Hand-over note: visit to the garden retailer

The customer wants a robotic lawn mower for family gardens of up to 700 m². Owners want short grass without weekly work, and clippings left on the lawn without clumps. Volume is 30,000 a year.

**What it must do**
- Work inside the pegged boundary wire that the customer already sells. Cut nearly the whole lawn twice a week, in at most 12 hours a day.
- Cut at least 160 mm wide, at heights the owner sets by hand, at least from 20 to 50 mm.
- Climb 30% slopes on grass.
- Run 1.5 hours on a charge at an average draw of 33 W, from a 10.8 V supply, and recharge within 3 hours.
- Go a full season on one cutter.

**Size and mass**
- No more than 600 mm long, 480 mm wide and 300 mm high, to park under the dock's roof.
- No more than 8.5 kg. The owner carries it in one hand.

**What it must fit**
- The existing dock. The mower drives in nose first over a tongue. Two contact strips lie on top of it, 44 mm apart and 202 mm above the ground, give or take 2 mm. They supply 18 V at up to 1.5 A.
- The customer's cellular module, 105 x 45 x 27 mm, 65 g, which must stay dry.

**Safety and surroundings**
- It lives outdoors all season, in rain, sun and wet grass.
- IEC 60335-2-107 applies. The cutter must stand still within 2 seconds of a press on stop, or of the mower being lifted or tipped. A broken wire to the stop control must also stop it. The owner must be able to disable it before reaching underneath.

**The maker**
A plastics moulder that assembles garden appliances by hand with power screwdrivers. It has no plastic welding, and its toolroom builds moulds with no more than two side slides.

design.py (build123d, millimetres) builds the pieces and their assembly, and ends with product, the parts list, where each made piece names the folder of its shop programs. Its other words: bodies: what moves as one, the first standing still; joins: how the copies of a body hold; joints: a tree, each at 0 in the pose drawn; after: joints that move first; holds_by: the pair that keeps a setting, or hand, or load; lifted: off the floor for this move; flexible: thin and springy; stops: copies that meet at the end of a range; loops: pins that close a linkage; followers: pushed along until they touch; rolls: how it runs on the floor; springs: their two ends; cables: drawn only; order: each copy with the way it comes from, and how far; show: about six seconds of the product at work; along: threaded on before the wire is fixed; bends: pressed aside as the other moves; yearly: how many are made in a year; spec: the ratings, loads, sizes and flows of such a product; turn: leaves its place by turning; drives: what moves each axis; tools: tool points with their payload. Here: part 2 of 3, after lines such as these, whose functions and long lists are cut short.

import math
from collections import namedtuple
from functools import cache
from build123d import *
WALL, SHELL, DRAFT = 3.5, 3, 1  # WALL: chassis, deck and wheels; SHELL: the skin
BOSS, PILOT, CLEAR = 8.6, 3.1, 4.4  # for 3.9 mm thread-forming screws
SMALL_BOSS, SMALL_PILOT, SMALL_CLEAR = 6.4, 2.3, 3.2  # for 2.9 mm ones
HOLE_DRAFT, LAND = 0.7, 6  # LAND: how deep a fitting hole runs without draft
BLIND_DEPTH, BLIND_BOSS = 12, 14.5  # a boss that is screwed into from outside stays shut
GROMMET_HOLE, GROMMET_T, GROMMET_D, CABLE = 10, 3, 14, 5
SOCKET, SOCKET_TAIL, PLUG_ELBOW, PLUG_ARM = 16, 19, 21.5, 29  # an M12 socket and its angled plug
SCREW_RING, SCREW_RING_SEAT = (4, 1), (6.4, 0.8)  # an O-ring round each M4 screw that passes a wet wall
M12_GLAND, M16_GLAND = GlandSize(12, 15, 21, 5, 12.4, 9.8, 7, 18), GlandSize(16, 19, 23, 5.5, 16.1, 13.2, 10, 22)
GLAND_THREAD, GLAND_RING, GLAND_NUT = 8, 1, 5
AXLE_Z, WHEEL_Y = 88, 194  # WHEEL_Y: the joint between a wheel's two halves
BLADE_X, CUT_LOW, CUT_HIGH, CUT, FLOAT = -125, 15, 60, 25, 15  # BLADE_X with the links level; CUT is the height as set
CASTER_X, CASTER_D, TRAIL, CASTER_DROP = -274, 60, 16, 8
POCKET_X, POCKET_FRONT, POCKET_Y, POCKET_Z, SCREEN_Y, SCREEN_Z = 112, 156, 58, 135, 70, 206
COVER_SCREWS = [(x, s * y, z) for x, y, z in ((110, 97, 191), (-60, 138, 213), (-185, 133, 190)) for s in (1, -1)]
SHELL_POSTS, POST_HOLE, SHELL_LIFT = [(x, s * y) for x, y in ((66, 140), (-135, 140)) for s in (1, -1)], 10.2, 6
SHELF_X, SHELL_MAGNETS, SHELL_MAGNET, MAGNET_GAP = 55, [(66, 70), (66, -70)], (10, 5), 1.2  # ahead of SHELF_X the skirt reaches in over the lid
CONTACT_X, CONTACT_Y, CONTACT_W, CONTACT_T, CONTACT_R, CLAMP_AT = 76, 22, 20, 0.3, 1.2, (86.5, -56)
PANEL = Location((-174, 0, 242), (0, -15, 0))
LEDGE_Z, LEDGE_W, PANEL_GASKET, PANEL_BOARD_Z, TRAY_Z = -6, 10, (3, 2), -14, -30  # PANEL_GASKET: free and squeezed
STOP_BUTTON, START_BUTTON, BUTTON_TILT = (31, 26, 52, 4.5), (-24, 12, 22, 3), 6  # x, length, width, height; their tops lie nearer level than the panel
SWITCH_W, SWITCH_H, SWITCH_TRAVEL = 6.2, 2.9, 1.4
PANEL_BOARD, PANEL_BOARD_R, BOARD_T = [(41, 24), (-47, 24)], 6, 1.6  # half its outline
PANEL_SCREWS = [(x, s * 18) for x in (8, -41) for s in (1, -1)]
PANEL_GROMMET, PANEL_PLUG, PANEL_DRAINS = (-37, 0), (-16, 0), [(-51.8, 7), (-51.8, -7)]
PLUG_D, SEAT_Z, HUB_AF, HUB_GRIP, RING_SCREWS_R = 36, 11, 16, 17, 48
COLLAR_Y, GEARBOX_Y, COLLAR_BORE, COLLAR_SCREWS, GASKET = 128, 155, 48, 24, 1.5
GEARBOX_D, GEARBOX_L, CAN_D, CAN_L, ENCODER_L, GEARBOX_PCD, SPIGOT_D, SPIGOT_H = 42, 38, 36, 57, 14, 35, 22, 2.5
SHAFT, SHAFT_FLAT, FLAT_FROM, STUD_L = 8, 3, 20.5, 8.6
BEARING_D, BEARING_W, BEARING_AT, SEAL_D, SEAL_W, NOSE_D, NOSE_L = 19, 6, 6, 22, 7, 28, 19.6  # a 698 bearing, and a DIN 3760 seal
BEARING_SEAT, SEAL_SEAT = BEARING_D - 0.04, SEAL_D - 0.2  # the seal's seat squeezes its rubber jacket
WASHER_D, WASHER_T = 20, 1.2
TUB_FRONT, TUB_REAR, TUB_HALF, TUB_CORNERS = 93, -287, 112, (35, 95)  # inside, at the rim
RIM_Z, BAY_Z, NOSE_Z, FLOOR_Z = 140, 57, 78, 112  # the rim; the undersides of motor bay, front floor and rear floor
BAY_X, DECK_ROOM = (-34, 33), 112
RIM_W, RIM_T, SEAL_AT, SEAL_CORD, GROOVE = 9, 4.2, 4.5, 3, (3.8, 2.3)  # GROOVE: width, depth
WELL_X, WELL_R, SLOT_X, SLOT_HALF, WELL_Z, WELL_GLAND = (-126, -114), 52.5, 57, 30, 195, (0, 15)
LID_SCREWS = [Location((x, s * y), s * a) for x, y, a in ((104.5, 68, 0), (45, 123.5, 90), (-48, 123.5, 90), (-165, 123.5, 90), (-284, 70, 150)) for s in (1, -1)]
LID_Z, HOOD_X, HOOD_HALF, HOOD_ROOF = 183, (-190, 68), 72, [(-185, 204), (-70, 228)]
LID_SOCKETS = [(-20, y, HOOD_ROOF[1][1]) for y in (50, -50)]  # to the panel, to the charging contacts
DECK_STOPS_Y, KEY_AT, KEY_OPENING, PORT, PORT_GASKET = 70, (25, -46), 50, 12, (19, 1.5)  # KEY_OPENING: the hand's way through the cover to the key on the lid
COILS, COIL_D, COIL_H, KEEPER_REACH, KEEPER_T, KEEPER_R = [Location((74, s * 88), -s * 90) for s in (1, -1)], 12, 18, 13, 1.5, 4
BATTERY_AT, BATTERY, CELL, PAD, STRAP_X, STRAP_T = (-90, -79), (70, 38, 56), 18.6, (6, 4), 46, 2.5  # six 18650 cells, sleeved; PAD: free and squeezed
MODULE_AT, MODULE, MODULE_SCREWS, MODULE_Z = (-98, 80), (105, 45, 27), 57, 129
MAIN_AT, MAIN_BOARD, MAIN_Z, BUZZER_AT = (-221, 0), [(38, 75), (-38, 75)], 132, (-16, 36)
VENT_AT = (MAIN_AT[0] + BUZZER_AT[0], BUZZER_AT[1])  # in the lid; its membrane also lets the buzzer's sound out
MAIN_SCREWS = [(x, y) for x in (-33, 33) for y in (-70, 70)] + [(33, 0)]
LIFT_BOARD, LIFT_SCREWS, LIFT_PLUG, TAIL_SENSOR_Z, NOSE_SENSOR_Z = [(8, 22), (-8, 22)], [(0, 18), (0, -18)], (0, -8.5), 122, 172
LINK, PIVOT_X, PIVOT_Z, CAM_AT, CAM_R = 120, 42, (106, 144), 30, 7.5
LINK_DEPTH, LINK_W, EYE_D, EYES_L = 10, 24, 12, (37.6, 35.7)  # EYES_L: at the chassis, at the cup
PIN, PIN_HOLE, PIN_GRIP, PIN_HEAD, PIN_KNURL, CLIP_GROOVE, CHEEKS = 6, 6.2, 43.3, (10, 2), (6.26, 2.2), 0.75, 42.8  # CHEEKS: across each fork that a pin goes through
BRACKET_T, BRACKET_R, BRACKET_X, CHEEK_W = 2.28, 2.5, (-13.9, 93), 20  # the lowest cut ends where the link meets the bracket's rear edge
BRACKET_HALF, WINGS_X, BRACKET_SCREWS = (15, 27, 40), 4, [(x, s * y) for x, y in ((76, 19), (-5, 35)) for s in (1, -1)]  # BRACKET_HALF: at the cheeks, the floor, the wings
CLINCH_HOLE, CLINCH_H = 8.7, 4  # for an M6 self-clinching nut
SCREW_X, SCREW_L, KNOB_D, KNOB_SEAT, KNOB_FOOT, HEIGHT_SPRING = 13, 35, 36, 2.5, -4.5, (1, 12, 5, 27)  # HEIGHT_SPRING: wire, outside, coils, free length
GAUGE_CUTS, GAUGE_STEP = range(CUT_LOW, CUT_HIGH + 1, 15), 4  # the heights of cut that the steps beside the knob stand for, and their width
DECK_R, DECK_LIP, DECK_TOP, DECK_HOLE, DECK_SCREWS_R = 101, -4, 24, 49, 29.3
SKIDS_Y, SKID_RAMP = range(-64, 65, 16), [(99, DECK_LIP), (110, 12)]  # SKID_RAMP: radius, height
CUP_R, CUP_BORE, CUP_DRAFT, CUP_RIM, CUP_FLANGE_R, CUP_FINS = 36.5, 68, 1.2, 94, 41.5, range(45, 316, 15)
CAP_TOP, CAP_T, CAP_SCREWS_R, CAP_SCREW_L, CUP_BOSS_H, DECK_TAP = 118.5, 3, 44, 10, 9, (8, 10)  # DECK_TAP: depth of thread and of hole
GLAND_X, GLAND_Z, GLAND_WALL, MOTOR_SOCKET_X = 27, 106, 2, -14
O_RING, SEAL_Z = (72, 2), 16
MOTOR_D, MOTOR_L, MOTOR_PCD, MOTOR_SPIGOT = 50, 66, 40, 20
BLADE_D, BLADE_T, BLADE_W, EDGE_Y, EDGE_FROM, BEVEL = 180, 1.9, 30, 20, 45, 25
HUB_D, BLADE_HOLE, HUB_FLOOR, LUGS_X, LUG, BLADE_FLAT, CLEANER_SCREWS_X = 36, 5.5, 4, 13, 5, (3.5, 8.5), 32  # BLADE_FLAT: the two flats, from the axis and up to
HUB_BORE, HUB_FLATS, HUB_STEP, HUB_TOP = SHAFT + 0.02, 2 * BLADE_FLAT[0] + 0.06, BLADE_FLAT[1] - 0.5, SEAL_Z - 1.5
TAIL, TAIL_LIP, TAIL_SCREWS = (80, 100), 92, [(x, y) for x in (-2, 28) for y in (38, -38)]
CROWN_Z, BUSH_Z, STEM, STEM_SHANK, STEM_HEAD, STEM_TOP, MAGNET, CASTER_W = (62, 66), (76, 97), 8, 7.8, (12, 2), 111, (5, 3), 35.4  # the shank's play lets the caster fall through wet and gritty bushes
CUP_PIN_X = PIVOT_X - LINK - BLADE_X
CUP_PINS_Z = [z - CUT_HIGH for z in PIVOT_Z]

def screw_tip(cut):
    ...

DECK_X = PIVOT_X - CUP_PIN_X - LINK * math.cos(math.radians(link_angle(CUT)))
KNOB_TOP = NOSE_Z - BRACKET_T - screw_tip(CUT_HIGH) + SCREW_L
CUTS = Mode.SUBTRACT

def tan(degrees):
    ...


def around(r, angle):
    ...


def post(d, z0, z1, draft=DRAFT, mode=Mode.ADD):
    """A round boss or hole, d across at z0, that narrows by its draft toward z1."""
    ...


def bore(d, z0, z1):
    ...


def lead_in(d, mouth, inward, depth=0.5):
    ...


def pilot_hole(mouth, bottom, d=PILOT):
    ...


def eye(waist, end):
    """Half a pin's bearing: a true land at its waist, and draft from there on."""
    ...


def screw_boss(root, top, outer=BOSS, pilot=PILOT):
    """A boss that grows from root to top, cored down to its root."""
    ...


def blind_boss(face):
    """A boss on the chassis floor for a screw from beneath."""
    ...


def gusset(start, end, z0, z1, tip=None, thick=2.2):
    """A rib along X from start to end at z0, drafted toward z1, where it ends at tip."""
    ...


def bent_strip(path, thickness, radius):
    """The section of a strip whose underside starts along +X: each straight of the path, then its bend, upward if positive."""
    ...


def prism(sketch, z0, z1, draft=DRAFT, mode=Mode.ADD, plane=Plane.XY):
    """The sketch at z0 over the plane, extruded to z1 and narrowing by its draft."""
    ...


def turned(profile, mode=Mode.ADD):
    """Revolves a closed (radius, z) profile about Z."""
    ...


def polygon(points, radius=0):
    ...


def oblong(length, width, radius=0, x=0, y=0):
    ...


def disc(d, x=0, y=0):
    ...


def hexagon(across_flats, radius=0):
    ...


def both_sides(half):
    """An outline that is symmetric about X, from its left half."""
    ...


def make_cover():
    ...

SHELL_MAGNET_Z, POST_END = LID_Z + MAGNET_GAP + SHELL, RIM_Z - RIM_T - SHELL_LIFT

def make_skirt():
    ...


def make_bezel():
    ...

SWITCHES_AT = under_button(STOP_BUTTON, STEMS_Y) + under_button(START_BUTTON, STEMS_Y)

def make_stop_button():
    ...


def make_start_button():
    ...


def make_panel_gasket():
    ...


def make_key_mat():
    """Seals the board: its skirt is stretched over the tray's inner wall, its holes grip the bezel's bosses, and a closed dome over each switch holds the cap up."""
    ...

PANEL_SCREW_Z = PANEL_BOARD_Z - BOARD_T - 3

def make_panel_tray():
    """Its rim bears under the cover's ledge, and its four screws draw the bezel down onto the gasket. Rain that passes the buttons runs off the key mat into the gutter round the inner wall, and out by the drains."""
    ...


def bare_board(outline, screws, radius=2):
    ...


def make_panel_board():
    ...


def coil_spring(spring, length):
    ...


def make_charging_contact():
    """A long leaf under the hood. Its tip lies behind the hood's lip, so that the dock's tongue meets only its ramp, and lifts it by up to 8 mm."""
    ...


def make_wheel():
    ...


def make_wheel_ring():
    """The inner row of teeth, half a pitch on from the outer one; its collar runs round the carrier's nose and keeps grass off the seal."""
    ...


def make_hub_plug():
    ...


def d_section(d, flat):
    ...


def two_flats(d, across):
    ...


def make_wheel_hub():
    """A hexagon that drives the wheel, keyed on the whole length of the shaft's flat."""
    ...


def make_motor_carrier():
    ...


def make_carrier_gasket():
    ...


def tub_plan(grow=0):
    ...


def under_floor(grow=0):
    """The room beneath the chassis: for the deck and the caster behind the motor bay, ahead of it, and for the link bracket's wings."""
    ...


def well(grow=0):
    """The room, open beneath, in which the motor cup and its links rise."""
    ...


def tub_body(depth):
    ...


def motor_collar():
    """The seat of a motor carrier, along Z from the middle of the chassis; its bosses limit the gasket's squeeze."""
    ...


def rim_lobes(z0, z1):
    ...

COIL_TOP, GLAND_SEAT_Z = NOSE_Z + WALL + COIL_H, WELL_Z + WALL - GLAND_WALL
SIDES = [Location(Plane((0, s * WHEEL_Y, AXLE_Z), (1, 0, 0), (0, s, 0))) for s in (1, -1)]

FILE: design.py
@cache
def make_chassis():
    floor, under_rim = FLOOR_Z + WALL, RIM_Z - RIM_T
    with BuildPart() as groove:
        prism(tub_plan(SEAL_AT + GROOVE[0] / 2), RIM_Z - GROOVE[1], RIM_Z, 0)
        prism(tub_plan(SEAL_AT - GROOVE[0] / 2), RIM_Z - GROOVE[1], RIM_Z, 0, CUTS)
    with BuildPart() as tub:
        add(tub_body(0))
        rim_lobes(RIM_Z, under_rim)
        with Locations(*LID_SCREWS):
            post(BOSS, under_rim + 1, RIM_Z - BLIND_DEPTH)
            gusset(-9.5, -2.5, under_rim + 1, RIM_Z - BLIND_DEPTH + 1)
        with Locations(*(Location((x, y), math.copysign(90, y)) for x, y in SHELL_POSTS)):  # ears for the shell
            prism(oblong(38, 24, 8, x=-7.5), RIM_Z, under_rim)
            with Locations((0, 6), (0, -6)):
                gusset(-27.5, -10.5, under_rim + 1, FLOOR_Z + 6, -22, 2.4)
            bore(POST_HOLE, under_rim, RIM_Z)
            lead_in(POST_HOLE, RIM_Z, under_rim)
        with Locations(*LID_SCREWS):
            pilot_hole(RIM_Z, RIM_Z - BLIND_DEPTH)
        add([side * Pos(0, 0, -WHEEL_Y) * motor_collar() for side in SIDES])
        add([tub_body(WALL), groove.part], mode=CUTS)
        add((well(WALL) - under_floor()) & Solid.make_box(400, 200, 200, Plane((-250, -100, BAY_Z))))
        add(well(), mode=CUTS)
        with Locations(*(side * Pos(0, 0, -WHEEL_Y) for side in SIDES)):
            post(COLLAR_BORE, COLLAR_Y, TUB_HALF - 3, DRAFT, CUTS)
        with Locations(WELL_GLAND):
            with Locations((M16_GLAND.flats / 2 + 1.4, 0), (-M16_GLAND.flats / 2 - 1.4, 0)):
                prism(oblong(2.4, 14), WELL_Z + 1, WELL_Z - 4)  # holds the gland's hexagon while its nut is tightened from above
            with Locations(Rot(0, 0, 30)):
                prism(hexagon(M16_GLAND.flats + 0.4), WELL_Z, GLAND_SEAT_Z, 0, CUTS)
            bore(M16_GLAND.thread + 0.2, WELL_Z, WELL_Z + WALL)
        for k, cut in enumerate(GAUGE_CUTS):  # the knob's upper edge is read against these steps
            for side in (1, -1):
                prism(oblong(3.4, GAUGE_STEP + 1, x=BAY_X[1] + 0.4, y=side * (SLOT_HALF + (k + 0.75) * GAUGE_STEP)), NOSE_Z + 1, screw_tip(cut) - SCREW_L + KNOB_TOP, 0.6)
        with Locations((BLADE_X, DECK_STOPS_Y), (BLADE_X, -DECK_STOPS_Y)):
            gusset(-12, 12, FLOOR_Z + 1, CUT_HIGH + FLOAT + DECK_TOP, thick=2.8)  # the deck's upper stop
        with Locations(*BRACKET_SCREWS):
            blind_boss(NOSE_Z)
        with Locations(*((CASTER_X + x, y) for x, y in TAIL_SCREWS)):
            blind_boss(FLOOR_Z)
        with Locations(*COILS):
            post(COIL_D + 4.8, NOSE_Z + 1, NOSE_Z + WALL + LAND + 1)
            post(COIL_D + 0.3, NOSE_Z + WALL, NOSE_Z + WALL + LAND + 1, -DRAFT, CUTS)
            lead_in(COIL_D + 0.5, NOSE_Z + WALL + LAND + 1, NOSE_Z, 0.3)
            with Locations((KEEPER_REACH, 0)):
                screw_boss(NOSE_Z + WALL, COIL_TOP, SMALL_BOSS, SMALL_PILOT)
        with Locations(BATTERY_AT):
            prism(oblong(BATTERY[0] + 5.8, BATTERY[1] + 5.8, 3), floor - 1, floor + 12, 0.5)
            prism(oblong(BATTERY[0] + 1.2, BATTERY[1] + 1.2, 0.5), floor, floor + 13, -0.5, CUTS)
            with Locations((STRAP_X, 0), (-STRAP_X, 0)):
                screw_boss(floor, MODULE_Z)
        with Locations(MODULE_AT), Locations((MODULE_SCREWS, 0), (-MODULE_SCREWS, 0)):
            screw_boss(floor, MODULE_Z)
        with Locations(MAIN_AT), Locations(*MAIN_SCREWS):
            screw_boss(floor, MAIN_Z, SMALL_BOSS, SMALL_PILOT)
        with Locations((CASTER_X, 0)), Locations(*LIFT_SCREWS):
            screw_boss(floor - 2, TAIL_SENSOR_Z, SMALL_BOSS, SMALL_PILOT)
    return tub.part


def hood_plan(grow=0):
    return oblong(HOOD_X[1] - HOOD_X[0] + 2 * grow, 2 * (HOOD_HALF + grow), 45 + grow, sum(HOOD_X) / 2)


def lid_body(depth):
    (x0, z0), (x1, z1) = HOOD_ROOF
    with BuildPart() as body:
        prism(hood_plan(-depth), LID_Z - 10, z1 + 5, 3)
        roof = polygon([(-200, z0 - (200 + x0) * (z1 - z0) / (x1 - x0) - depth), (x1, z1 - depth), (100, z1 - depth), (100, 300), (-200, 300)])
        prism(roof.fillet_2d(100, roof.vertices().filter_by(lambda v: v.X == x1)), -100, 100, 0, CUTS, Plane.XZ)
        fillet([edge for edge in body.edges() if edge.bounding_box().min.Z > LID_Z and edge.bounding_box().size.Y < HOOD_HALF * 1.5], 7 - depth)
        with BuildPart() as tray:
            prism(tub_plan(-3 - depth), RIM_Z, LID_Z - depth, 6)
            fillet(tray.edges().group_by(Axis.Z)[-1], 7 - depth)
    return body.part


@cache
def make_chassis_lid():
    with BuildPart() as lid:
        add(lid_body(0))
        rim_lobes(RIM_Z, RIM_Z + WALL)
        prism(tub_plan(-0.3), RIM_Z, RIM_Z - 3, 8)  # pilot inside the rim
        prism(tub_plan(-3), RIM_Z, RIM_Z - 3, -3, CUTS)
        add(lid_body(WALL), mode=CUTS)
        with Locations(*LID_SCREWS):
            bore(CLEAR, RIM_Z, RIM_Z + WALL)
        with Locations(*LID_SOCKETS):
            bore(SOCKET + 0.2, -WALL, 0)
        with Locations(VENT_AT):
            bore(PORT + 0.3, LID_Z - WALL, LID_Z)
        with Locations(KEY_AT):
            bore(PORT + 0.3, HOOD_ROOF[1][1] - WALL, HOOD_ROOF[1][1])
        with Locations(*SHELL_MAGNETS), Locations(*LIFT_SCREWS):
            screw_boss(LID_Z - WALL + 1, NOSE_SENSOR_Z, SMALL_BOSS, SMALL_PILOT)
    return lid.part


@cache
def make_lid_seal():
    path = tub_plan(SEAL_AT).outer_wire()
    with BuildPart() as seal:
        with BuildSketch(Plane(path @ 0, z_dir=path % 0)):
            Circle(SEAL_CORD / 2)
        sweep(path=path)
    return seal.part


@cache
def make_port_gasket():
    with BuildPart() as gasket:
        post(PORT_GASKET[0], 0, PORT_GASKET[1], 0)
        bore(PORT, 0, PORT_GASKET[1])
    return gasket.part


def keeper_holes():
    """Where and how wide: for the coil's lead, and for the screw."""
    return [(0, 6), (KEEPER_REACH, SMALL_CLEAR)]


@cache
def make_coil_keeper():
    with BuildPart() as keeper:
        prism(oblong(KEEPER_REACH + 13, 14, KEEPER_R, KEEPER_REACH / 2 - 0.5), 0, KEEPER_T, 0)
        for x, d in keeper_holes():
            with Locations((x, 0)):
                bore(d, 0, KEEPER_T)
    return keeper.part


@cache
def make_battery_pad():
    with BuildPart() as pad:
        prism(oblong(*BATTERY[:2], PAD[0]), 0, PAD[0], 0)
    return pad.part


BATTERY_Z = FLOOR_Z + WALL + PAD[1]


def strap_arch(grow=0):
    top, half = BATTERY_Z + BATTERY[2] - MODULE_Z + grow, BATTERY[0] / 2 + 2 + grow
    return polygon([(half, 0), (half - top * tan(DRAFT), top), (top * tan(DRAFT) - half, top), (-half, 0)])


@cache
def make_battery_strap():
    with BuildPart() as strap:
        prism(strap_arch(STRAP_T), -12, 12, 0, plane=Plane.XZ)
        prism(oblong(2 * STRAP_X + 14, 24), 0, STRAP_T, 0)
        prism(strap_arch(), -12, 12, 0, CUTS, Plane.XZ)
        prism(oblong(2 * STRAP_X + 12, 20, 4), 0, BATTERY[2], DRAFT, Mode.INTERSECT)
        with Locations((STRAP_X, 0), (-STRAP_X, 0)):
            bore(CLEAR, 0, STRAP_T)
    return strap.part


@cache
def make_main_board():
    return bare_board(MAIN_BOARD, MAIN_SCREWS)


@cache
def make_lift_board():
    return bare_board(LIFT_BOARD, LIFT_SCREWS)


# ==== Height setting
@cache
def make_link():
    """An I-beam from its pivot toward -X, moulded along its eyes; the cam rests on the height screw."""
    with BuildPart() as link:
        for way in (1, -1):
            prism(oblong(LINK, LINK_DEPTH, x=-LINK / 2), 0, way * LINK_W / 2, 0.5)
            prism(oblong(LINK, LINK_DEPTH - 4.6, x=-LINK / 2), way * LINK_W / 2, way * 1.5, 0.5, CUTS)
            with Locations((-CAM_AT, 0)):
                post(2 * CAM_R, 0, way * LINK_W / 2)
                post(2 * CAM_R - 5.6, way * LINK_W / 2, way * 1.5, DRAFT, CUTS)
            for x, length in zip((0, -LINK), EYES_L):
                with Locations((x, 0)):
                    post(EYE_D, 0, way * length / 2)
                    eye(0, way * length / 2)
    return link.part


def pin_profile():
    (head, high), (knurl, gripped), r, tip = PIN_HEAD, PIN_KNURL, PIN / 2, -PIN_GRIP - 3
    groove = [(r, -PIN_GRIP), (r - 0.5, -PIN_GRIP), (r - 0.5, -PIN_GRIP - CLIP_GROOVE), (r, -PIN_GRIP - CLIP_GROOVE)]
    return [(0, high), (head / 2 - 0.4, high), (head / 2, high - 0.4), (head / 2, 0), (knurl / 2, 0), (knurl / 2, 0.4 - gripped), (r, -gripped), *groove, (r, tip + 0.6), (r - 0.6, tip), (0, tip)]


@cache
def make_pin():
    """A knurl under its head keeps it from turning; the groove takes a DIN 6799 clip of size 5."""
    with BuildPart() as pin:
        turned(pin_profile())
    return pin.part


def bracket_floor():
    """Half the outline of the link bracket's flat floor: ahead of the cheeks, and behind them."""
    (rear, front), (narrow, wide, wing), relief = BRACKET_X, BRACKET_HALF, CHEEK_W / 2 + 5
    fore, aft = PIVOT_X + relief, PIVOT_X - relief
    return [(front, wide), (fore, wide), (fore, narrow)], [(aft, narrow), (aft, wide), (WINGS_X, wide), (WINGS_X, wing), (rear, wing)]


@cache
def make_link_bracket():
    under, bend = NOSE_Z - BRACKET_T, BRACKET_R + BRACKET_T
    flat, top = CHEEKS / 2 - bend, PIVOT_Z[1] + CHEEK_W / 2 - 2
    with BuildPart() as bracket:
        section = Pos(0, under) * bent_strip([(flat, 90), (top - under - bend, 0)], BRACKET_T, BRACKET_R)
        prism(section, PIVOT_X - CHEEK_W / 2, PIVOT_X + CHEEK_W / 2, 0, plane=Plane.YZ)
        fillet(bracket.edges().filter_by(Axis.Y).group_by(Axis.Z)[-1], 6)
        mirror(about=Plane.XZ)
        prism(polygon(both_sides(sum(bracket_floor(), [])), 1.5), under, NOSE_Z, 0)
        for z in PIVOT_Z:
            prism(disc(PIN_HOLE, PIVOT_X, z), -CHEEKS, CHEEKS, 0, CUTS, Plane.XZ)
        with Locations(*BRACKET_SCREWS):
            bore(CLEAR, under, NOSE_Z)
        with Locations((SCREW_X, 0)):
            bore(CLINCH_HOLE, under, NOSE_Z)
    return bracket.part


@cache
def make_height_knob():
    """Takes the head of the M6 screw. Its grip rises round the spring, so that it stays up out of the grass, and meets the bracket at the highest cut."""
    with BuildPart() as knob:
        for end, hollow in ((KNOB_TOP, KNOB_SEAT), (KNOB_FOOT, 0)):
            with BuildPart():
                post(KNOB_D, KNOB_SEAT, end)
                with PolarLocations(KNOB_D / 2 + 5, 6):
                    post(15, KNOB_SEAT, end, -DRAFT, CUTS)
            with BuildPart(mode=CUTS):
                post(KNOB_D - 5, end, hollow)
                with PolarLocations(KNOB_D / 2 + 5, 6):
                    post(20, end, hollow, -DRAFT, CUTS)
        prism(hexagon(15), 0, KNOB_FOOT)
        prism(hexagon(9.94), 0, KNOB_FOOT, 0, CUTS)  # tight on the ISO 4017 head
        post(HEIGHT_SPRING[1] + 5, KNOB_SEAT, KNOB_SEAT + 4)
        post(HEIGHT_SPRING[1] + 1, KNOB_SEAT + 4, KNOB_SEAT, DRAFT, CUTS)
        bore(PIN_HOLE, 0, KNOB_SEAT)
    return knob.part


@cache
def make_height_spring():
    return coil_spring(HEIGHT_SPRING, NOSE_Z - BRACKET_T - screw_tip(CUT) + SCREW_L - KNOB_SEAT)


# ==== Deck
def cap_flange(z0, z1):
    post(2 * CUP_FLANGE_R, z0, z1)
    with PolarLocations(CAP_SCREWS_R, 3, 60):
        prism(oblong(12, SMALL_BOSS + 0.6, SMALL_BOSS / 2, x=-2.5), z0, z1)


@cache
def cup_casting():
    """The motor's face is screwed to its floor, which the blade fans from beneath; wall and fins give off the rest of the motor's 10 W."""
    floor, under_rim, cheek = DECK_TOP + WALL, CUP_RIM - 4, 3.4
    with BuildPart() as room:
        post(CUP_BORE, CUP_RIM, floor, CUP_DRAFT)
        with PolarLocations(DECK_SCREWS_R, 3):
            prism(oblong(14, 7.6, 3.7, x=3.2), floor, DECK_TOP + DECK_TAP[1] + 3, 3, CUTS)  # for the deck's screws
        fillet(room.edges().group_by(Axis.Z)[0], 0.8)
    with BuildPart() as cup:
        post(2 * CUP_R, CUP_RIM, DECK_TOP, CUP_DRAFT)
        with Locations((0, (CHEEKS - cheek) / 2), (0, (cheek - CHEEKS) / 2)):
            prism(oblong(CUP_PIN_X + 9 - 26, cheek, x=(CUP_PIN_X + 9 + 26) / 2), CUP_RIM, CUP_PINS_Z[0] - 9, 0.65)
        with Locations(*(Rot(0, 0, angle) for angle in CUP_FINS if (angle - 60) % 120)):
            gusset(CUP_R - 3, CUP_FLANGE_R - 0.5, CUP_RIM, DECK_TOP + 12, CUP_FLANGE_R - 1, 2.8)
        fillet([edge for edge in cup.edges() if edge.bounding_box().size.Z > 30 and math.hypot(edge.center().X, edge.center().Y) < CUP_R and abs(edge.center().Y) > 1], 0.8)  # the roots of fins and cheeks
        cap_flange(CUP_RIM, under_rim)
        prism(oblong(22, 8, 1, y=CUP_FLANGE_R - 3.5), CUP_RIM, under_rim)  # a flat for the gate
        post(NOSE_D, DECK_TOP, SEAL_Z - 0.4, 1.6)  # takes the shaft seal
        with PolarLocations(CAP_SCREWS_R, 3, 60):
            post(SMALL_BOSS, under_rim + 1, CUP_RIM - CUP_BOSS_H, 2)
        add(room.part, mode=CUTS)
        post(MOTOR_SPIGOT - 0.3, floor, SEAL_Z, 3, CUTS)
        post(SEAL_SEAT - 0.2, SEAL_Z - 0.4, SEAL_Z + SEAL_W, 3, CUTS)
        post(SEAL_D + 0.8, SEAL_Z - 0.4, SEAL_Z + 1.8, 20, CUTS)
        ring = (O_RING[0] + O_RING[1]) / 2
        turned([(ring - 1.45, CUP_RIM), (ring - 1.2, CUP_RIM - 1.5), (ring + 1.2, CUP_RIM - 1.5), (ring + 1.45, CUP_RIM)], CUTS)
        with PolarLocations(MOTOR_PCD / 2, 4, 45):
            post(SCREW_RING_SEAT[0], floor, floor - SCREW_RING_SEAT[1], 5, CUTS)
            post(CLEAR + 0.3, floor, DECK_TOP, 3, CUTS)
    return cup.part


@cache
def make_motor_cup():
    with BuildPart() as cup:
        add(cup_casting())
        bore(MOTOR_SPIGOT + 0.1, SEAL_Z, DECK_TOP + WALL)
        bore(SEAL_SEAT, SEAL_Z, SEAL_Z + SEAL_W)
        with PolarLocations(CAP_SCREWS_R, 3, 60):
            bore(3, CUP_RIM - CUP_BOSS_H, CUP_RIM)
        with PolarLocations(DECK_SCREWS_R, 3):
            bore(4, DECK_TOP, DECK_TOP + DECK_TAP[0])
            bore(3.3, DECK_TOP, DECK_TOP + DECK_TAP[1])
        for z in CUP_PINS_Z:
            prism(disc(PIN_HOLE, CUP_PIN_X, z), -CHEEKS, CHEEKS, 0, CUTS, Plane.XZ)
    return cup.part


GLAND = Pos(GLAND_X, 0, GLAND_Z) * Rot(0, 90 - DRAFT, 0)


def cap_dome(d, wall, top):
    """The cap's dome, flat in front for the gland."""
    with BuildPart() as dome:
        post(d, CUP_RIM, top, 3)
        split(bisect_by=Plane(GLAND).offset(-wall), keep=Keep.BOTTOM)
        fillet(dome.edges().group_by(Axis.Z)[-1], 4 - 1.25 * wall)
    return dome.part


@cache
def make_cup_cap():
    """The cable leaves forward, over the upper link; the roof keeps the gland's nut from turning."""
    pilot = CUP_BORE - 0.4
    with BuildPart() as cap:
        cap_flange(CUP_RIM, CUP_RIM + CAP_T)
        post(pilot, CUP_RIM, CUP_RIM - 2, 5)
        add(cap_dome(pilot + 1, 0, CAP_TOP))
        post(pilot - 4.6, CUP_RIM, CUP_RIM - 2, -3, CUTS)
        add(cap_dome(pilot - 4.6, GLAND_WALL, CAP_TOP - CAP_T), mode=CUTS)
        with PolarLocations(CAP_SCREWS_R, 3, 60):
            bore(SMALL_CLEAR, CUP_RIM, CUP_RIM + CAP_T)
        prism(disc(PORT + 0.3, 0, GLAND_Z), GLAND_X - GLAND_WALL - 1, GLAND_X + 1, 0, CUTS, Plane.YZ)
    return cap.part


def deck_body(depth):
    with BuildPart() as body:
        post(2 * (DECK_R - depth), DECK_LIP, DECK_TOP - depth, 2)
        fillet(body.edges().group_by(Axis.Z)[-1], 12 - depth)
    return body.part


def under_ramp():
    """All that lies under the cone on which the deck's skids run up."""
    (r0, z0), (r1, z1) = SKID_RAMP
    with BuildPart() as room:
        turned([(r0, z0 - 1), (r0, z0), (r1, z1), (r1 + 5, z1), (r1 + 5, z0 - 1)])
        prism(polygon([(0, 0), around(200, -45), around(200, 45)]), z0 - 1, z1, 0, Mode.INTERSECT)
    return room.part


@cache
def make_deck():
    """The skids on its nose lift it over what stands up to 16 mm above its lip."""
    (_, low), (reach, high) = SKID_RAMP
    with BuildPart() as deck:
        add(deck_body(0))
        for y in SKIDS_Y:
            with Locations((0, y)):
                gusset(DECK_HOLE, reach + 1, low, high + 1.5, thick=2.8)
        prism(disc(4 * reach) - disc(2 * reach), low, DECK_TOP, 0, CUTS)
        add([under_ramp(), deck_body(WALL)], mode=CUTS)
        post(2 * CUP_R + 4, DECK_TOP - 1, DECK_TOP + 8)
        post(2 * CUP_R - 2.2, DECK_TOP + 8, DECK_TOP, CUP_DRAFT, CUTS)  # centres it on the cup
        with PolarLocations(0, 8, 22.5):
            gusset(CUP_R + 0.5, DECK_R - 14, DECK_TOP - 1, DECK_TOP + 7.5, CUP_R + 8)
        post(DECK_HOLE, DECK_TOP, DECK_TOP - WALL - 1, -DRAFT, CUTS)
        with PolarLocations(DECK_SCREWS_R, 3):
            bore(CLEAR, 0, DECK_TOP)
    return deck.part


@cache
def hub_casting():
    """Two lugs centre and drive the blade, and a lip slings water off the seal."""
    flange = BLADE_T + 3
    with BuildPart() as hub:
        post(HUB_D, BLADE_T, SEAL_Z + 1.4, 1.5)
        post(HUB_D - 5, SEAL_Z + 1.4, flange, 3, CUTS)
        post(SHAFT + 7, flange - 1, HUB_TOP, 3)
        fillet(hub.faces().filter_by(Plane.XY).sort_by(Axis.Z)[1].edges(), 0.8)
        with PolarLocations(0, 4, 45):
            gusset(6, HUB_D / 2 - 2.2, flange - 1, HUB_TOP - 5, thick=2)
        with Locations((LUGS_X, 0), (-LUGS_X, 0)):
            post(LUG, BLADE_T, 0.3, DRAFT)
        post(HUB_BORE - 0.3, HUB_TOP, HUB_STEP + 0.2, 3, CUTS)
        post(HUB_FLATS - 0.4, HUB_STEP + 0.2, HUB_FLOOR + 0.2, 3, CUTS)
        lead_in(HUB_BORE - 0.3, HUB_TOP, 0, 0.7)
        post(BLADE_HOLE + 0.2, HUB_FLOOR + 0.2, 0, 3, CUTS)
    return hub.part


@cache
def make_blade_hub():
    """The bored seat centres it on the shaft, two milled flats drive it, and the screw draws its milled floor against the shaft's end."""
    with BuildPart() as hub:
        add(hub_casting())
        bore(HUB_BORE, HUB_STEP, HUB_TOP)
        prism(two_flats(HUB_BORE, HUB_FLATS), HUB_FLOOR, HUB_STEP, 0, CUTS)
    return hub.part


def blade_outline():
    """One arm's corners, from the root of its cutting edge round the tip; the other arm is half a turn on."""
    r, half = BLADE_D / 2, BLADE_W / 2
    arm = [(EDGE_FROM - 8, -half), (EDGE_FROM, -EDGE_Y), (math.sqrt(r**2 - EDGE_Y**2), -EDGE_Y), (math.sqrt(r**2 - half**2), half)]
    return arm + [(-x, -y) for x, y in arm]


def blade_holes():
    return [(0, BLADE_HOLE), *((s * x, d) for x, d in ((LUGS_X, LUG + 0.2), (CLEANER_SCREWS_X, CLEAR)) for s in (1, -1))]


@cache
def make_blade():
    """Turns clockwise seen from above, so that its drag tightens the screw."""
    rise = BLADE_T + 0.5
    with BuildPart() as bevel:
        prism(polygon([(-EDGE_Y, 0), (-EDGE_Y, rise), (rise / tan(BEVEL) - EDGE_Y, rise)]), EDGE_FROM - 10, BLADE_D, 0, plane=Plane.YZ)
    with BuildPart() as blade:
        prism(polygon(blade_outline(), 1), 0, BLADE_T, 0)
        with PolarLocations(0, 2):
            add(bevel.part, mode=CUTS)
        for x, d in blade_holes():
            with Locations((x, 0)):
                bore(d, 0, BLADE_T)
    return blade.part


@cache
def make_mulch_cleaner():
    """Turns with the blade; its two fins wipe clippings off the deck's roof."""
    base, reach = BLADE_T + 2.5, DECK_R - 17
    with BuildPart() as cleaner:
        post(HUB_D + 14, BLADE_T, base)
        prism(oblong(2 * reach + 2, 14, 5), BLADE_T, base)
        bore(HUB_D + 0.4, BLADE_T, base)
        with PolarLocations(0, 2):
            gusset(CLEANER_SCREWS_X + 2.5, reach, base - 1, DECK_TOP - WALL - 2.5, thick=2.4)
        with PolarLocations(CLEANER_SCREWS_X, 2):
            post(BOSS, base - 1, BLIND_BOSS)
            pilot_hole(BLIND_BOSS, BLADE_T)
    return cleaner.part


# ==== Caster and carrying handle
@cache
def make_tail_bracket():
    """Carries the caster's bushes; its rear lip is the carrying handle."""
    plate, (low, high) = FLOOR_Z - WALL, BUSH_Z
    with BuildPart() as bracket:
        prism(oblong(*TAIL, 12), FLOOR_Z, TAIL_LIP, 0.6)
        fillet(bracket.edges().group_by(Axis.Z)[0], 1.4)
        prism(oblong(TAIL[0] - 8, TAIL[1] - 8, 8), plate, TAIL_LIP - 1, -0.6, CUTS)
        post(40, plate + 1, high - WALL, DRAFT)
        post(16.6, high, low)
        with PolarLocations(0, 4):
            gusset(6.5, 19, high - WALL + 1, low + 2, 9)
        with PolarLocations(0, 3, -90, 270):
            gusset(18.5, 28, plate + 1, high - WALL + 1, 21)
        post(34, FLOOR_Z, high, DRAFT, CUTS)  # room for the stem to drop
        for end, way in ((low, 1), (high, -1)):
            post(STEM + 1.4, end, (low + high) / 2, DRAFT, CUTS)
            bore(STEM + 2, end, end + way * LAND)  # the housing that the bush is sold for
            lead_in(STEM + 2, end, end + way, 0.4)
        with Locations(*TAIL_SCREWS):
            bore(CLEAR, plate, FLOOR_Z)
    return bracket.part


@cache
def make_caster_fork():
    (under, top), axle, seat = CROWN_Z, CASTER_D / 2, BUSH_Z[0] - 1
    with BuildSketch() as side:
        add([polygon([(9.5, top), (-TRAIL - 11, top), (-TRAIL - 7.5, axle), (-TRAIL + 7, axle - 2.7), (9.4, under - 2)]), disc(15, -TRAIL, axle)])
    with BuildPart() as fork:
        prism(oblong(100, CHEEKS + 2 * (top - axle) * tan(0.5)), top, axle - 8, 0.5)
        prism(oblong(120, CASTER_W), under, axle - 9, -0.5, CUTS)
        prism(side.sketch.face(), -CHEEKS, CHEEKS, 0, Mode.INTERSECT, Plane.XZ)
        post(15.4, top - 1, seat)
        with PolarLocations(0, 3, 90, 270):
            gusset(6, 19, top - 1, seat - 1.5, 8.5)
        bore(STEM_SHANK - 0.06, under, seat)
        lead_in(STEM_SHANK - 0.06, under, seat, 0.4)
        prism(disc(PIN_HOLE, -TRAIL, axle), -CHEEKS, CHEEKS, 0, CUTS, Plane.XZ)
    return fork.part


@cache
def make_caster_wheel():
    r, half, hub = CASTER_D / 2, CASTER_W / 2 - 1.5, CASTER_W / 2
    face = [(r - 2.2, half), (r - 4, half), (r - 4.3, 1.5), (6.3, 1.5), (6, hub), (0, hub)]
    with BuildPart() as wheel:
        with BuildSketch(Plane.XZ):
            with BuildLine():
                ThreePointArc((r - 2.2, -half), (r, 0), face[0])
                Polyline(*face, *((x, -z) for x, z in face[::-1]))
            make_face()
        revolve(axis=Axis.Z)
        for way in (1, -1):
            eye(0, way * hub)
            with PolarLocations(0, 6):
                gusset(5.5, r - 3.4, way, way * (half - 2), thick=2)
    return wheel.part


CLIP_Z = BUSH_Z[1] + 1 + CASTER_DROP

@cache
def make_caster_stem():
    """Knurled in the fork; a groove for a DIN 6799 clip of size 6, and a pocket for the lift magnet."""
    r, foot, (head, high) = STEM_SHANK / 2, CROWN_Z[0], STEM_HEAD
    groove = [(r, CLIP_Z), (STEM / 2 - 1, CLIP_Z), (STEM / 2 - 1, CLIP_Z + CLIP_GROOVE), (r, CLIP_Z + CLIP_GROOVE)]
    with BuildPart() as stem:
        turned([(0, foot - high), (head / 2 - 0.4, foot - high), (head / 2, foot - high + 0.4), (head / 2, foot), (r, foot), *groove, (r, STEM_TOP - 0.5), (r - 0.5, STEM_TOP), (0, STEM_TOP)])
        bore(MAGNET[0] + 0.1, STEM_TOP - MAGNET[1], STEM_TOP)
    return stem.part


# ==== Bought parts
def screw(d, length, head, high, point=0.5, key=0):
    """A pan or button head on z = 0, with a cross recess, or a socket for a key."""
    with BuildPart() as part:
        turned([(0, -length), (max(d / 2 - point, 0.4), -length), (d / 2, -length + max(point, 0.8 * d * (point > 1))), (d / 2, 0), (head / 2, 0), (head / 2, high), (0, high)])
        fillet(part.edges().group_by(Axis.Z)[-1], 0.4 * high if high < d else 0.4)
        if key:
            prism(hexagon(key), 0.4 * high, high, 0, CUTS)
        else:
            with PolarLocations(0, 2, 0, 180):
                prism(oblong(d, 0.8), 0.4 * high, high, 0, CUTS)
    return part.part


@cache
def make_housing_screw():
    return screw(3.9, 13, 7.4, 3.24, 1.55)


@cache
def make_small_screw():
    return screw(2.9, 9.5, 5.5, 2.41, 1.15)


@cache
def make_panel_screw():
    return screw(2.9, 13, 5.5, 2.41, 1.15)


@cache
def make_gearbox_screw():
    return screw(4, 10, 7, 4, key=3)


@cache
def make_motor_screw():
    return screw(4, 8, 7.6, 2.2, key=2.5)


@cache
def make_deck_screw():
    return screw(4, 10, 7.6, 2.2, key=2.5)


@cache
def make_cap_screw():
    return screw(3, CAP_SCREW_L, 5.7, 1.65, key=2)


@cache
def make_blade_screw():
    return screw(5, 12, 9.5, 2.75, key=3)


@cache
def make_height_screw():
    with BuildPart() as bolt:
        prism(hexagon(10), 0, 4, 0)
        turned([(0, 0), (3, 0), (3, 0.6 - SCREW_L), (2.4, -SCREW_L), (0, -SCREW_L)])
    return bolt.part


def ring(inside, outside, z0, z1):
    with BuildPart() as part:
        post(outside, z0, z1, 0)
        bore(inside, z0, z1)
    return part.part


def nut(d, across_flats, high, collar=0):
    with BuildPart() as part:
        prism(hexagon(across_flats), 0, high, 0)
        post(across_flats - 0.5, 0, high + collar, 0)
        bore(d, 0, high + collar)
    return part.part


def e_clip(groove, outside):
    with BuildPart() as clip:
        add(ring(groove, outside, 0, 0.7))
        prism(polygon([(0, -0.42 * groove), (outside, -0.6 * groove), (outside, 0.6 * groove), (0, 0.42 * groove)]), 0, 0.7, 0, CUTS)
    return clip.part


@cache
def make_wheel_nut():
    return nut(5, 8, 4.7, 1.5)


@cache
def make_port_nut():
    return nut(PORT, 18, 6)


@cache
def make_clinch_nut():
    with BuildPart() as part:
        turned([(3, -0.9), (4.35, -0.9), (4.35, 0), (5.5, 0), (5.5, CLINCH_H), (3, CLINCH_H)])
    return part.part


@cache
def make_stop_nut():
    """Thread-locked on the height screw, which it keeps captive."""
    return nut(6, 10, 3)


@cache
def make_washer():
    return ring(5.3, WASHER_D, 0, WASHER_T)


@cache
def make_pin_clip():
    return e_clip(5, 11)


@cache
def make_stem_clip():
    return e_clip(6, 12)


@cache
def make_inner_ring():
    return ring(SHAFT, 11.5, 0, BEARING_W)


@cache
def make_outer_ring():
    return ring(12, BEARING_D, 0, BEARING_W)


@cache
def make_shaft_seal():
    """Its air side lies on z = 0."""
    r, outside, w = SHAFT / 2, SEAL_D / 2, SEAL_W
    with BuildPart() as seal:
        turned([(outside - 0.5, 0), (outside, 0.7), (outside, w - 0.7), (outside - 0.5, w), (outside - 1.9, w), (outside - 1.9, 2), (r + 2, 2), (r + 2.4, w - 0.4), (r + 1.6, w - 0.4), (r, 5), (r + 1.4, 2), (r + 1.5, 0)])
    return seal.part


@cache
def make_o_ring():
    with BuildPart() as part:
        Torus(sum(O_RING) / 2, O_RING[1] / 2)
    return part.part


@cache
def make_screw_ring():
    with BuildPart() as part:
        Torus(sum(SCREW_RING) / 2, SCREW_RING[1] / 2)
    return part.part


@cache
def make_socket():
    with BuildPart() as socket:
        turned([(0, 3.5), (4.2, 3.5), (4.2, -5), (6, -5), (6, 4), (9.6, 4), (10, 3.6), (10, 0), (SOCKET / 2, 0), (SOCKET / 2, -15), (3.4, -15), (3.4, -SOCKET_TAIL), (0, -SOCKET_TAIL)])
    return socket.part


@cache
def make_socket_nut():
    return nut(SOCKET, 19, 3)


@cache
def make_plug():
    with BuildPart() as plug:
        turned([(0, 4.5), (4.35, 4.5), (4.35, -4.5), (5.6, -4.5), (6, -4.1), (6, 4), (10, 4), (10, 9.5), (9.5, 9.5), (9.5, PLUG_ELBOW + 9.5), (0, PLUG_ELBOW + 9.5)])
        fillet(plug.edges().group_by(Axis.Z)[-1], 4)
        prism(disc(17.4, 0, PLUG_ELBOW), 0, PLUG_ARM, 0, plane=Plane.YZ)
        prism(disc(CABLE, 0, PLUG_ELBOW), PLUG_ARM - 12, PLUG_ARM, 0, CUTS, Plane.YZ)
    return plug.part


def gland_hexagon(flats, z, high):
    with BuildPart() as part:
        post(1.156 * flats, z, z + high, 0)
        chamfer(part.faces().sort_by(Axis.Z)[-1].edges(), 0.05 * flats)
        prism(hexagon(flats), z, z + high, 0, Mode.INTERSECT)
    return part.part


def make_gland_body(size):
    r, top, end, way = size.thread / 2, 0.66 * size.high, GLAND_RING - GLAND_THREAD, size.cable / 2 + 0.4
    with BuildPart() as body:
        add(gland_hexagon(size.flats, GLAND_RING, size.hexagon - GLAND_RING))
        turned([(0, end), (r - 0.7, end), (r, end + 0.7), (r, GLAND_RING + 0.5), (size.neck / 2, GLAND_RING + 0.5), (size.neck / 2, top), (0, top)])
        turned([(0, end), (way, end), (way, size.hexagon), (size.seal / 2, size.hexagon), (size.seal / 2, top), (0, top)], CUTS)
    return body.part


def make_gland_seal(size):
    """The seal as it is tightened on the lead, and the ring under the hexagon."""
    inside, outside = size.cable / 2, size.seal / 2 - 0.05
    with BuildPart() as seal:
        turned([(inside, size.hexagon), (outside, size.hexagon), (outside, 0.7 * size.high), (inside + 0.6, 0.93 * size.high), (CABLE / 2, 0.93 * size.high), (CABLE / 2, 0.55 * size.high)])
        add(ring(size.thread + 0.2, size.flats, 0, GLAND_RING))
    return seal.part


def make_gland_dome(size):
    low, mouth, r, neck = size.hexagon + 1, size.cable / 2 + 0.7, 0.48 * size.flats, size.neck / 2 + 0.05
    with BuildPart() as dome:
        add(gland_hexagon(size.flats, low, 0.64 * size.high - low))
        with BuildSketch(Plane.XZ):
            with BuildLine():
                Polyline((mouth + 0.5, size.high), (0, size.high), (0, low), (r, low), (r, 0.7 * size.high))
                RadiusArc((r, 0.7 * size.high), (mouth + 0.5, size.high), -0.42 * size.flats)
            make_face()
        revolve(axis=Axis.Z)
        turned([(0, low), (neck, low), (neck, 0.67 * size.high), (size.seal / 2, 0.7 * size.high + 0.1), (mouth, 0.93 * size.high), (mouth, size.high), (0, size.high)], CUTS)
    return dome.part


def make_gland_nut(size):
    with BuildPart() as locknut:
        add(gland_hexagon(size.nut, GLAND_WALL, GLAND_NUT), rotation=(180, 0, 0))
        bore(size.thread + 0.1, -GLAND_WALL - GLAND_NUT, 0)
    return locknut.part


P_CLIP_NYLON_D = 5  # diameter of the cable or bundle that it holds
P_CLIP_NYLON_W = 10  # width of the band
P_CLIP_NYLON_T = 1.2  # thickness of the band
P_CLIP_NYLON_BEND = 1  # inner radius of the upper leg's bend
P_CLIP_NYLON_HOLE = 4.4  # screw hole
P_CLIP_NYLON_HX = 10.5  # from the cable's axis to the screw
P_CLIP_NYLON_END = 15.5  # from the cable's axis to the legs' end


def make_p_clip_nylon_band():
    r, b = P_CLIP_NYLON_D / 2 + P_CLIP_NYLON_T / 2, P_CLIP_NYLON_BEND + P_CLIP_NYLON_T / 2  # to the middle of the band: the loop, the upper leg's bend
    zl, zu = r + P_CLIP_NYLON_T / 2, 1.5 * P_CLIP_NYLON_T + 0.2
    fall = math.asin((zl - zu - b) / (r + b))
    xb = (r + b) * math.cos(fall)
    deg = math.degrees(fall)
    with BuildPart() as band:
        with BuildLine(Plane.XZ) as path:
            Line((P_CLIP_NYLON_END, P_CLIP_NYLON_T / 2), (0, P_CLIP_NYLON_T / 2))
            CenterArc((0, zl), r, -90, -270 - deg)
            CenterArc((xb, zu + b), b, 180 - deg, 90 + deg)
            Line((xb, zu), (P_CLIP_NYLON_END, zu))
        with BuildSketch(Plane(origin=(P_CLIP_NYLON_END, 0, P_CLIP_NYLON_T / 2), x_dir=(0, 1, 0), z_dir=(-1, 0, 0))):
            Rectangle(P_CLIP_NYLON_W, P_CLIP_NYLON_T)
        sweep(path=path.line)
        with Locations((P_CLIP_NYLON_HX, 0)):
            Cylinder(P_CLIP_NYLON_HOLE / 2, 10, mode=Mode.SUBTRACT)
        fillet(band.edges().filter_by(Axis.Z).group_by(Axis.X)[-1], 0.4 * P_CLIP_NYLON_W)  # the legs' rounded ends
    return band.part


RING_TERMINAL_HOLE = 3.2  # hole in the ring
RING_TERMINAL_B = 5.7  # ring's outer diameter
RING_TERMINAL_T = 0.75  # ring thickness
RING_TERMINAL_F = 5  # from the stud's axis to the sleeve
RING_TERMINAL_H = 10  # sleeve length
RING_TERMINAL_BARREL = 3.3  # barrel's outer diameter; its bore is BARREL - 2 T
RING_TERMINAL_BARRELL = 4.8  # barrel length
RING_TERMINAL_SLEEVE = 4.3  # sleeve diameter before crimping


def make_ring_terminal_terminal():
    with BuildPart() as terminal:
        with BuildSketch():
            Circle(RING_TERMINAL_B / 2)
            with Locations((RING_TERMINAL_F / 2 - 0.1, 0)):
                Rectangle(RING_TERMINAL_F - 0.2, 0.85 * RING_TERMINAL_BARREL)  # the neck, which runs into the barrel
            Circle(RING_TERMINAL_HOLE / 2, mode=Mode.SUBTRACT)
        extrude(amount=RING_TERMINAL_T)
        with BuildSketch(Plane.YZ.offset(RING_TERMINAL_F - 0.8)):
            with Locations((0, RING_TERMINAL_BARREL / 2)):
                Circle(RING_TERMINAL_BARREL / 2)
                Circle(RING_TERMINAL_BARREL / 2 - RING_TERMINAL_T, mode=Mode.SUBTRACT)
        extrude(amount=RING_TERMINAL_BARRELL)
    return terminal.part


def make_ring_terminal_sleeve():
    with BuildPart() as sleeve:
        with BuildSketch(Plane.YZ.offset(RING_TERMINAL_F)):
            with Locations((0, RING_TERMINAL_BARREL / 2)):
                Circle(RING_TERMINAL_SLEEVE / 2)
                Circle(RING_TERMINAL_BARREL / 2 + 0.03, mode=Mode.SUBTRACT)
        extrude(amount=RING_TERMINAL_H)
        fillet(sleeve.edges().filter_by(GeomType.CIRCLE).group_by(Axis.X)[-1].sort_by(SortBy.RADIUS)[-1], 0.2)
    return sleeve.part


@cache
def make_grommet():
    with BuildPart() as grommet:
        r, hole = CABLE / 2, GROMMET_HOLE / 2
        turned([(r, 2), (GROMMET_D / 2 - 1, 2), (GROMMET_D / 2, 1), (GROMMET_D / 2, 0), (hole, 0), (hole, -GROMMET_T), (hole + 0.7, -GROMMET_T), (hole + 0.7, -GROMMET_T - 0.5), (hole - 0.7, -GROMMET_T - 2.5), (r, -GROMMET_T - 2.5)])
    return grommet.part


@cache
def make_caster_bush():
    r = STEM / 2
    with BuildPart() as bush:
        turned([(r, -4.5), (r + 0.55, -4.5), (r + 1, -3.7), (r + 1, 0), (7.5, 0), (7.5, 1), (r + 0.3, 1), (r, 0.7)])
    return bush.part


@cache
def make_magnet(size):
    with BuildPart() as magnet:
        post(size[0], 0, size[1], 0)
        chamfer(magnet.edges().filter_by(GeomType.CIRCLE), 0.15)
    return magnet.part


ENCODER_Z = -GEARBOX_L - CAN_L - ENCODER_L / 2


@cache
def make_gearmotor():
    with BuildPart() as motor:
        post(GEARBOX_D, -GEARBOX_L, 0, 0)
        chamfer(motor.edges().filter_by(GeomType.CIRCLE), 0.5)
        post(SPIGOT_D, 0, SPIGOT_H, 0)
        post(CAN_D, -GEARBOX_L - CAN_L, -GEARBOX_L, 0)
        post(CAN_D - 4, ENCODER_Z - ENCODER_L / 2, ENCODER_Z + ENCODER_L / 2, 0)
        prism(oblong(15, 8, y=CAN_D / 2 - 2), ENCODER_Z - 3, ENCODER_Z + 3, 0)  # six-way socket
        bore(SHAFT + 0.1, -12, SPIGOT_H)
        with PolarLocations(GEARBOX_PCD / 2, 4, 45):
            bore(4, -8, 0)
    return motor.part


SHAFT_STEP = WHEEL_Y - GEARBOX_Y + SEAT_Z  # the wheel's washer bears here, steel on steel


@cache
def make_gearmotor_shaft():
    with BuildPart() as shaft:
        post(SHAFT, -12, FLAT_FROM, 0)
        prism(d_section(SHAFT, SHAFT_FLAT), FLAT_FROM, SHAFT_STEP, 0)
        post(5, SHAFT_STEP, SHAFT_STEP + STUD_L, 0)
    return shaft.part


@cache
def make_blade_motor():
    with BuildPart() as motor:
        post(MOTOR_D, 0, MOTOR_L, 0)
        fillet(motor.edges().filter_by(GeomType.CIRCLE), 1.5)
        post(MOTOR_SPIGOT, -2, 0, 0)
        post(16, MOTOR_L, MOTOR_L + 4, 0)
        prism(oblong(8, 12, 1, MOTOR_SOCKET_X - 4), MOTOR_L, MOTOR_L + 17, 0)  # keyed socket, facing forward
        bore(SHAFT + 0.1, -2, 20)
        with PolarLocations(MOTOR_PCD / 2, 4, 45):
            bore(4, 0, 7)
    return motor.part


@cache
def make_blade_motor_shaft():
    with BuildPart() as shaft:
        prism(two_flats(SHAFT, 2 * BLADE_FLAT[0]), HUB_FLOOR, BLADE_FLAT[1], 0)
        post(SHAFT, BLADE_FLAT[1], DECK_TOP + WALL + 20, 0)
        bore(5, HUB_FLOOR, HUB_FLOOR + 10)
    return shaft.part


@cache
def make_battery():
    length, width, high = BATTERY
    with BuildPart() as pack:
        prism(oblong(width, high, CELL / 2, y=high / 2), -length / 2, length / 2, 0, plane=Plane.YZ)
        for y in (-width / 2, width / 2):
            for z in (high / 3, 2 * high / 3):
                prism(disc(4, 1.04 * y, z), -length / 2 + 3, length / 2 - 3, 0, CUTS, Plane.YZ)  # the sleeve sinks between the cells
    return pack.part


@cache
def make_cellular_module():
    with BuildPart() as module:
        prism(oblong(*MODULE[:2], 5), 0, MODULE[2], 0)
        fillet(module.edges().group_by(Axis.Z)[-1], 2)
        prism(oblong(2 * MODULE_SCREWS + 10, 12, 4), 0, 2.5, 0)
        with Locations((MODULE_SCREWS, 0), (-MODULE_SCREWS, 0)):
            bore(CLEAR, 0, 2.5)
    return module.part


@cache
def make_wire_coil():
    with BuildPart() as coil:
        post(COIL_D, 0, COIL_H, 0)
        fillet(coil.edges().filter_by(GeomType.CIRCLE), 1)
    return coil.part


@cache
def make_vent():
    with BuildPart() as vent:
        prism(hexagon(17), -3, 0, 0)
        post(16, -7, -3, 0)
        post(PORT, 0, 11, 0)
        bore(6, -4, 11)
    return vent.part


@cache
def make_key_socket():
    with BuildPart() as socket:
        prism(hexagon(17), -3, 0, 0)
        post(PORT, 0, 12, 0)
        post(PORT - 2, 12, 30, 0)
        bore(8, -3, 24)
    return socket.part


@cache
def make_key():
    with BuildPart() as key:
        post(8, -3, 3, 0)
        post(5.2, 3, 24, 0)  # fuse
        post(15, -7, -3, 0)
        prism(oblong(22, 4, 1.5), -21, -7, 0)
    return key.part


@cache
def make_switch():
    with BuildPart() as switch:
        prism(oblong(SWITCH_W, SWITCH_W, 0.5), 0, SWITCH_H, 0)
        bore(3.1, SWITCH_H - 1 - SWITCH_TRAVEL, SWITCH_H)
    return switch.part


@cache
def make_switch_plunger():
    with BuildPart() as plunger:
        post(3, SWITCH_H - 1, SWITCH_H + SWITCH_TRAVEL, 0)
    return plunger.part


# ==== Places
FLIP, ACROSS = Rot(180, 0, 0), Rot(90, 0, 0)
GEARBOXES = [side * Pos(0, 0, GEARBOX_Y - WHEEL_Y) for side in SIDES]
DECK, CASTER = Pos(DECK_X, 0, CUT), Pos(CASTER_X, 0)
CASTER_AXLE = (CASTER_X - TRAIL, 0, CASTER_D / 2)
PIVOTS = [(PIVOT_X, 0, z) for z in PIVOT_Z] + [(DECK_X + CUP_PIN_X, 0, CUT + z) for z in CUP_PINS_Z]
PINS = [Pos(at) * ACROSS * Pos(0, 0, CHEEKS / 2) for at in (*PIVOTS, CASTER_AXLE)]
KNOB = Pos(SCREW_X, 0, screw_tip(CUT) - SCREW_L)
PORTS = [Pos(*VENT_AT, LID_Z + 0.8 * PORT_GASKET[1]) * FLIP, Pos(*KEY_AT, HOOD_ROOF[1][1] + 0.8 * PORT_GASKET[1]) * FLIP]
SWITCHES = [PANEL * Pos(x, y, PANEL_BOARD_Z) for x, y in SWITCHES_AT]
SENSORS = [Pos(CASTER_X, 0, TAIL_SENSOR_Z), *(Pos(x, y, NOSE_SENSOR_Z) * Rot(0, 0, 180 * (y < 0)) * FLIP for x, y in SHELL_MAGNETS)]  # tail, left, right
ROOF_GLAND = Pos(*WELL_GLAND, GLAND_SEAT_Z) * Rot(0, 0, 30) * FLIP
SOCKETS = [Pos(LID_SOCKETS[0]), Pos(LID_SOCKETS[1]) * Rot(0, 0, 180)]  # panel, charging contacts
CONTACTS, CLAMP = [Pos(CONTACT_X, y, SCREEN_Z) for y in (CONTACT_Y, -CONTACT_Y)], Pos(CLAMP_AT[0] - P_CLIP_NYLON_HX, CLAMP_AT[1], SCREEN_Z)
TERMINALS, IN_CLAMP = [at * Pos(0, 0, CONTACT_T) * Rot(0, 0, -90) for at in CONTACTS], CABLE / 2 + P_CLIP_NYLON_T
RING_SINK = SCREW_RING_SEAT[1] / 2


def circle_of(r, count, start=0):
    return [Pos(*around(r, start + 360 * k / count)) for k in range(count)]


if __name__ == "__main__":
    assembly = Compound(children=[
        Location() * make_chassis(),  # Chassis-1
        Location() * make_chassis_lid(),  # Chassis lid-1
        Pos(0, 0, RIM_Z - GROOVE[1] + SEAL_CORD / 2) * make_lid_seal(),  # Lid seal-1
        *[Pos(0, 0, RIM_Z + WALL) * at * make_housing_screw() for at in LID_SCREWS],  # Lid screw
        SOCKETS[0] * make_socket(),  # Panel socket-1
        SOCKETS[1] * make_socket(),  # Power socket-1
        *[at * Pos(0, 0, -WALL) * FLIP * make_socket_nut() for at in SOCKETS],  # Socket nut
        SOCKETS[0] * make_plug(),  # Panel plug-1
        SOCKETS[1] * make_plug(),  # Power plug-1
        Location() * make_skirt(),  # Skirt-1
        *[Pos(x, y, POST_END - WASHER_T) * make_washer() for x, y in SHELL_POSTS],  # Skirt washer
        *[Pos(x, y, POST_END - WASHER_T) * FLIP * make_housing_screw() for x, y in SHELL_POSTS],  # Skirt screw
        *[Pos(x, y, SHELL_MAGNET_Z) * make_magnet(SHELL_MAGNET) for x, y in SHELL_MAGNETS],  # Shell magnet
        *[at * make_charging_contact() for at in CONTACTS],  # Charging contact
        *[at * make_ring_terminal_terminal() for at in TERMINALS],  # Terminal
        *[at * make_ring_terminal_sleeve() for at in TERMINALS],  # Terminal sleeve
        *[at * Pos(0, 0, CONTACT_T + RING_TERMINAL_T) * make_small_screw() for at in CONTACTS],  # Contact screw
        CLAMP * make_p_clip_nylon_band(),  # Cable clamp-1
        CLAMP * Pos(P_CLIP_NYLON_HX, 0, 2 * P_CLIP_NYLON_T + 0.2) * make_housing_screw(),  # Clamp screw-1
        Location() * make_cover(),  # Cover-1
        *[Pos(x, y, z - SHELL) * FLIP * make_housing_screw() for x, y, z in COVER_SCREWS],  # Cover screw
        PANEL * make_panel_gasket(),  # Panel gasket-1
        PANEL * make_bezel(),  # Bezel-1
        PANEL * Pos(STOP_BUTTON[0], 0) * make_stop_button(),  # Stop button-1
        PANEL * Pos(START_BUTTON[0], 0) * make_start_button(),  # Start button-1
        PANEL * Pos(0, 0, PANEL_BOARD_Z) * make_key_mat(),  # Key mat-1
        *[at * make_switch() for at in SWITCHES[:2]],  # Stop switch
        *[at * make_switch_plunger() for at in SWITCHES[:2]],  # Stop plunger
        SWITCHES[2] * make_switch(),  # Start switch-1
        SWITCHES[2] * make_switch_plunger(),  # Start plunger-1
        PANEL * Pos(0, 0, PANEL_BOARD_Z - BOARD_T) * make_panel_board(),  # Panel board-1
        PANEL * make_panel_tray(),  # Panel tray-1
        PANEL * Pos(*PANEL_GROMMET, TRAY_Z + GROMMET_T) * make_grommet(),  # Grommet-1
        *[PANEL * Pos(x, y, PANEL_SCREW_Z) * FLIP * make_panel_screw() for x, y in PANEL_SCREWS],  # Panel screw
        *[at * make_motor_carrier() for at in GEARBOXES],  # Motor carrier
        *[at * Pos(0, 0, COLLAR_Y - GEARBOX_Y - 0.8 * GASKET) * make_carrier_gasket() for at in GEARBOXES],  # Carrier gasket
        *[at * Pos(x, y, COLLAR_Y - GEARBOX_Y + WALL) * make_housing_screw() for at in GEARBOXES for x in (COLLAR_SCREWS, -COLLAR_SCREWS) for y in (COLLAR_SCREWS, -COLLAR_SCREWS)],  # Carrier screw
        *[at * Rot(0, 0, turn) * make_gearmotor() for at, turn in zip(GEARBOXES, (180, 0))],  # Gearmotor
        *[at * make_gearmotor_shaft() for at in GEARBOXES],  # Gearmotor shaft
        *[at * hole * Pos(0, 0, WALL) * make_gearbox_screw() for at in GEARBOXES for hole in circle_of(GEARBOX_PCD / 2, 4, 45)],  # Gearbox screw
        *[at * hole * Pos(0, 0, RING_SINK) * make_screw_ring() for at in GEARBOXES for hole in circle_of(GEARBOX_PCD / 2, 4, 45)],  # Gearbox O-ring
        *[at * Pos(0, 0, BEARING_AT) * make_outer_ring() for at in GEARBOXES],  # Bearing outer ring
        *[at * Pos(0, 0, BEARING_AT) * make_inner_ring() for at in GEARBOXES],  # Bearing inner ring
        *[at * Pos(0, 0, BEARING_AT + BEARING_W + SEAL_W) * FLIP * make_shaft_seal() for at in GEARBOXES],  # Wheel seal
        *[side * make_wheel_hub() for side in SIDES],  # Wheel hub
        *[side * make_wheel() for side in SIDES],  # Wheel
        *[side * make_wheel_ring() for side in SIDES],  # Wheel ring
        *[side * hole * Pos(0, 0, -WALL) * FLIP * make_housing_screw() for side in SIDES for hole in circle_of(RING_SCREWS_R, 3, 60)],  # Ring screw
        *[side * Pos(0, 0, SEAT_Z) * make_washer() for side in SIDES],  # Wheel washer
        *[side * Pos(0, 0, SEAT_Z + WASHER_T) * make_wheel_nut() for side in SIDES],  # Wheel nut
        *[side * make_hub_plug() for side in SIDES],  # Hub plug
        Location() * make_link_bracket(),  # Link bracket-1
        *[Pos(x, y, NOSE_Z - BRACKET_T) * FLIP * make_housing_screw() for x, y in BRACKET_SCREWS],  # Bracket screw
        Pos(SCREW_X, 0, NOSE_Z) * make_clinch_nut(),  # Clinch nut-1
        KNOB * FLIP * make_height_screw(),  # Height screw-1
        Pos(SCREW_X, 0, NOSE_Z + CLINCH_H + screw_tip(CUT) - screw_tip(CUT_LOW)) * make_stop_nut(),  # Stop nut-1
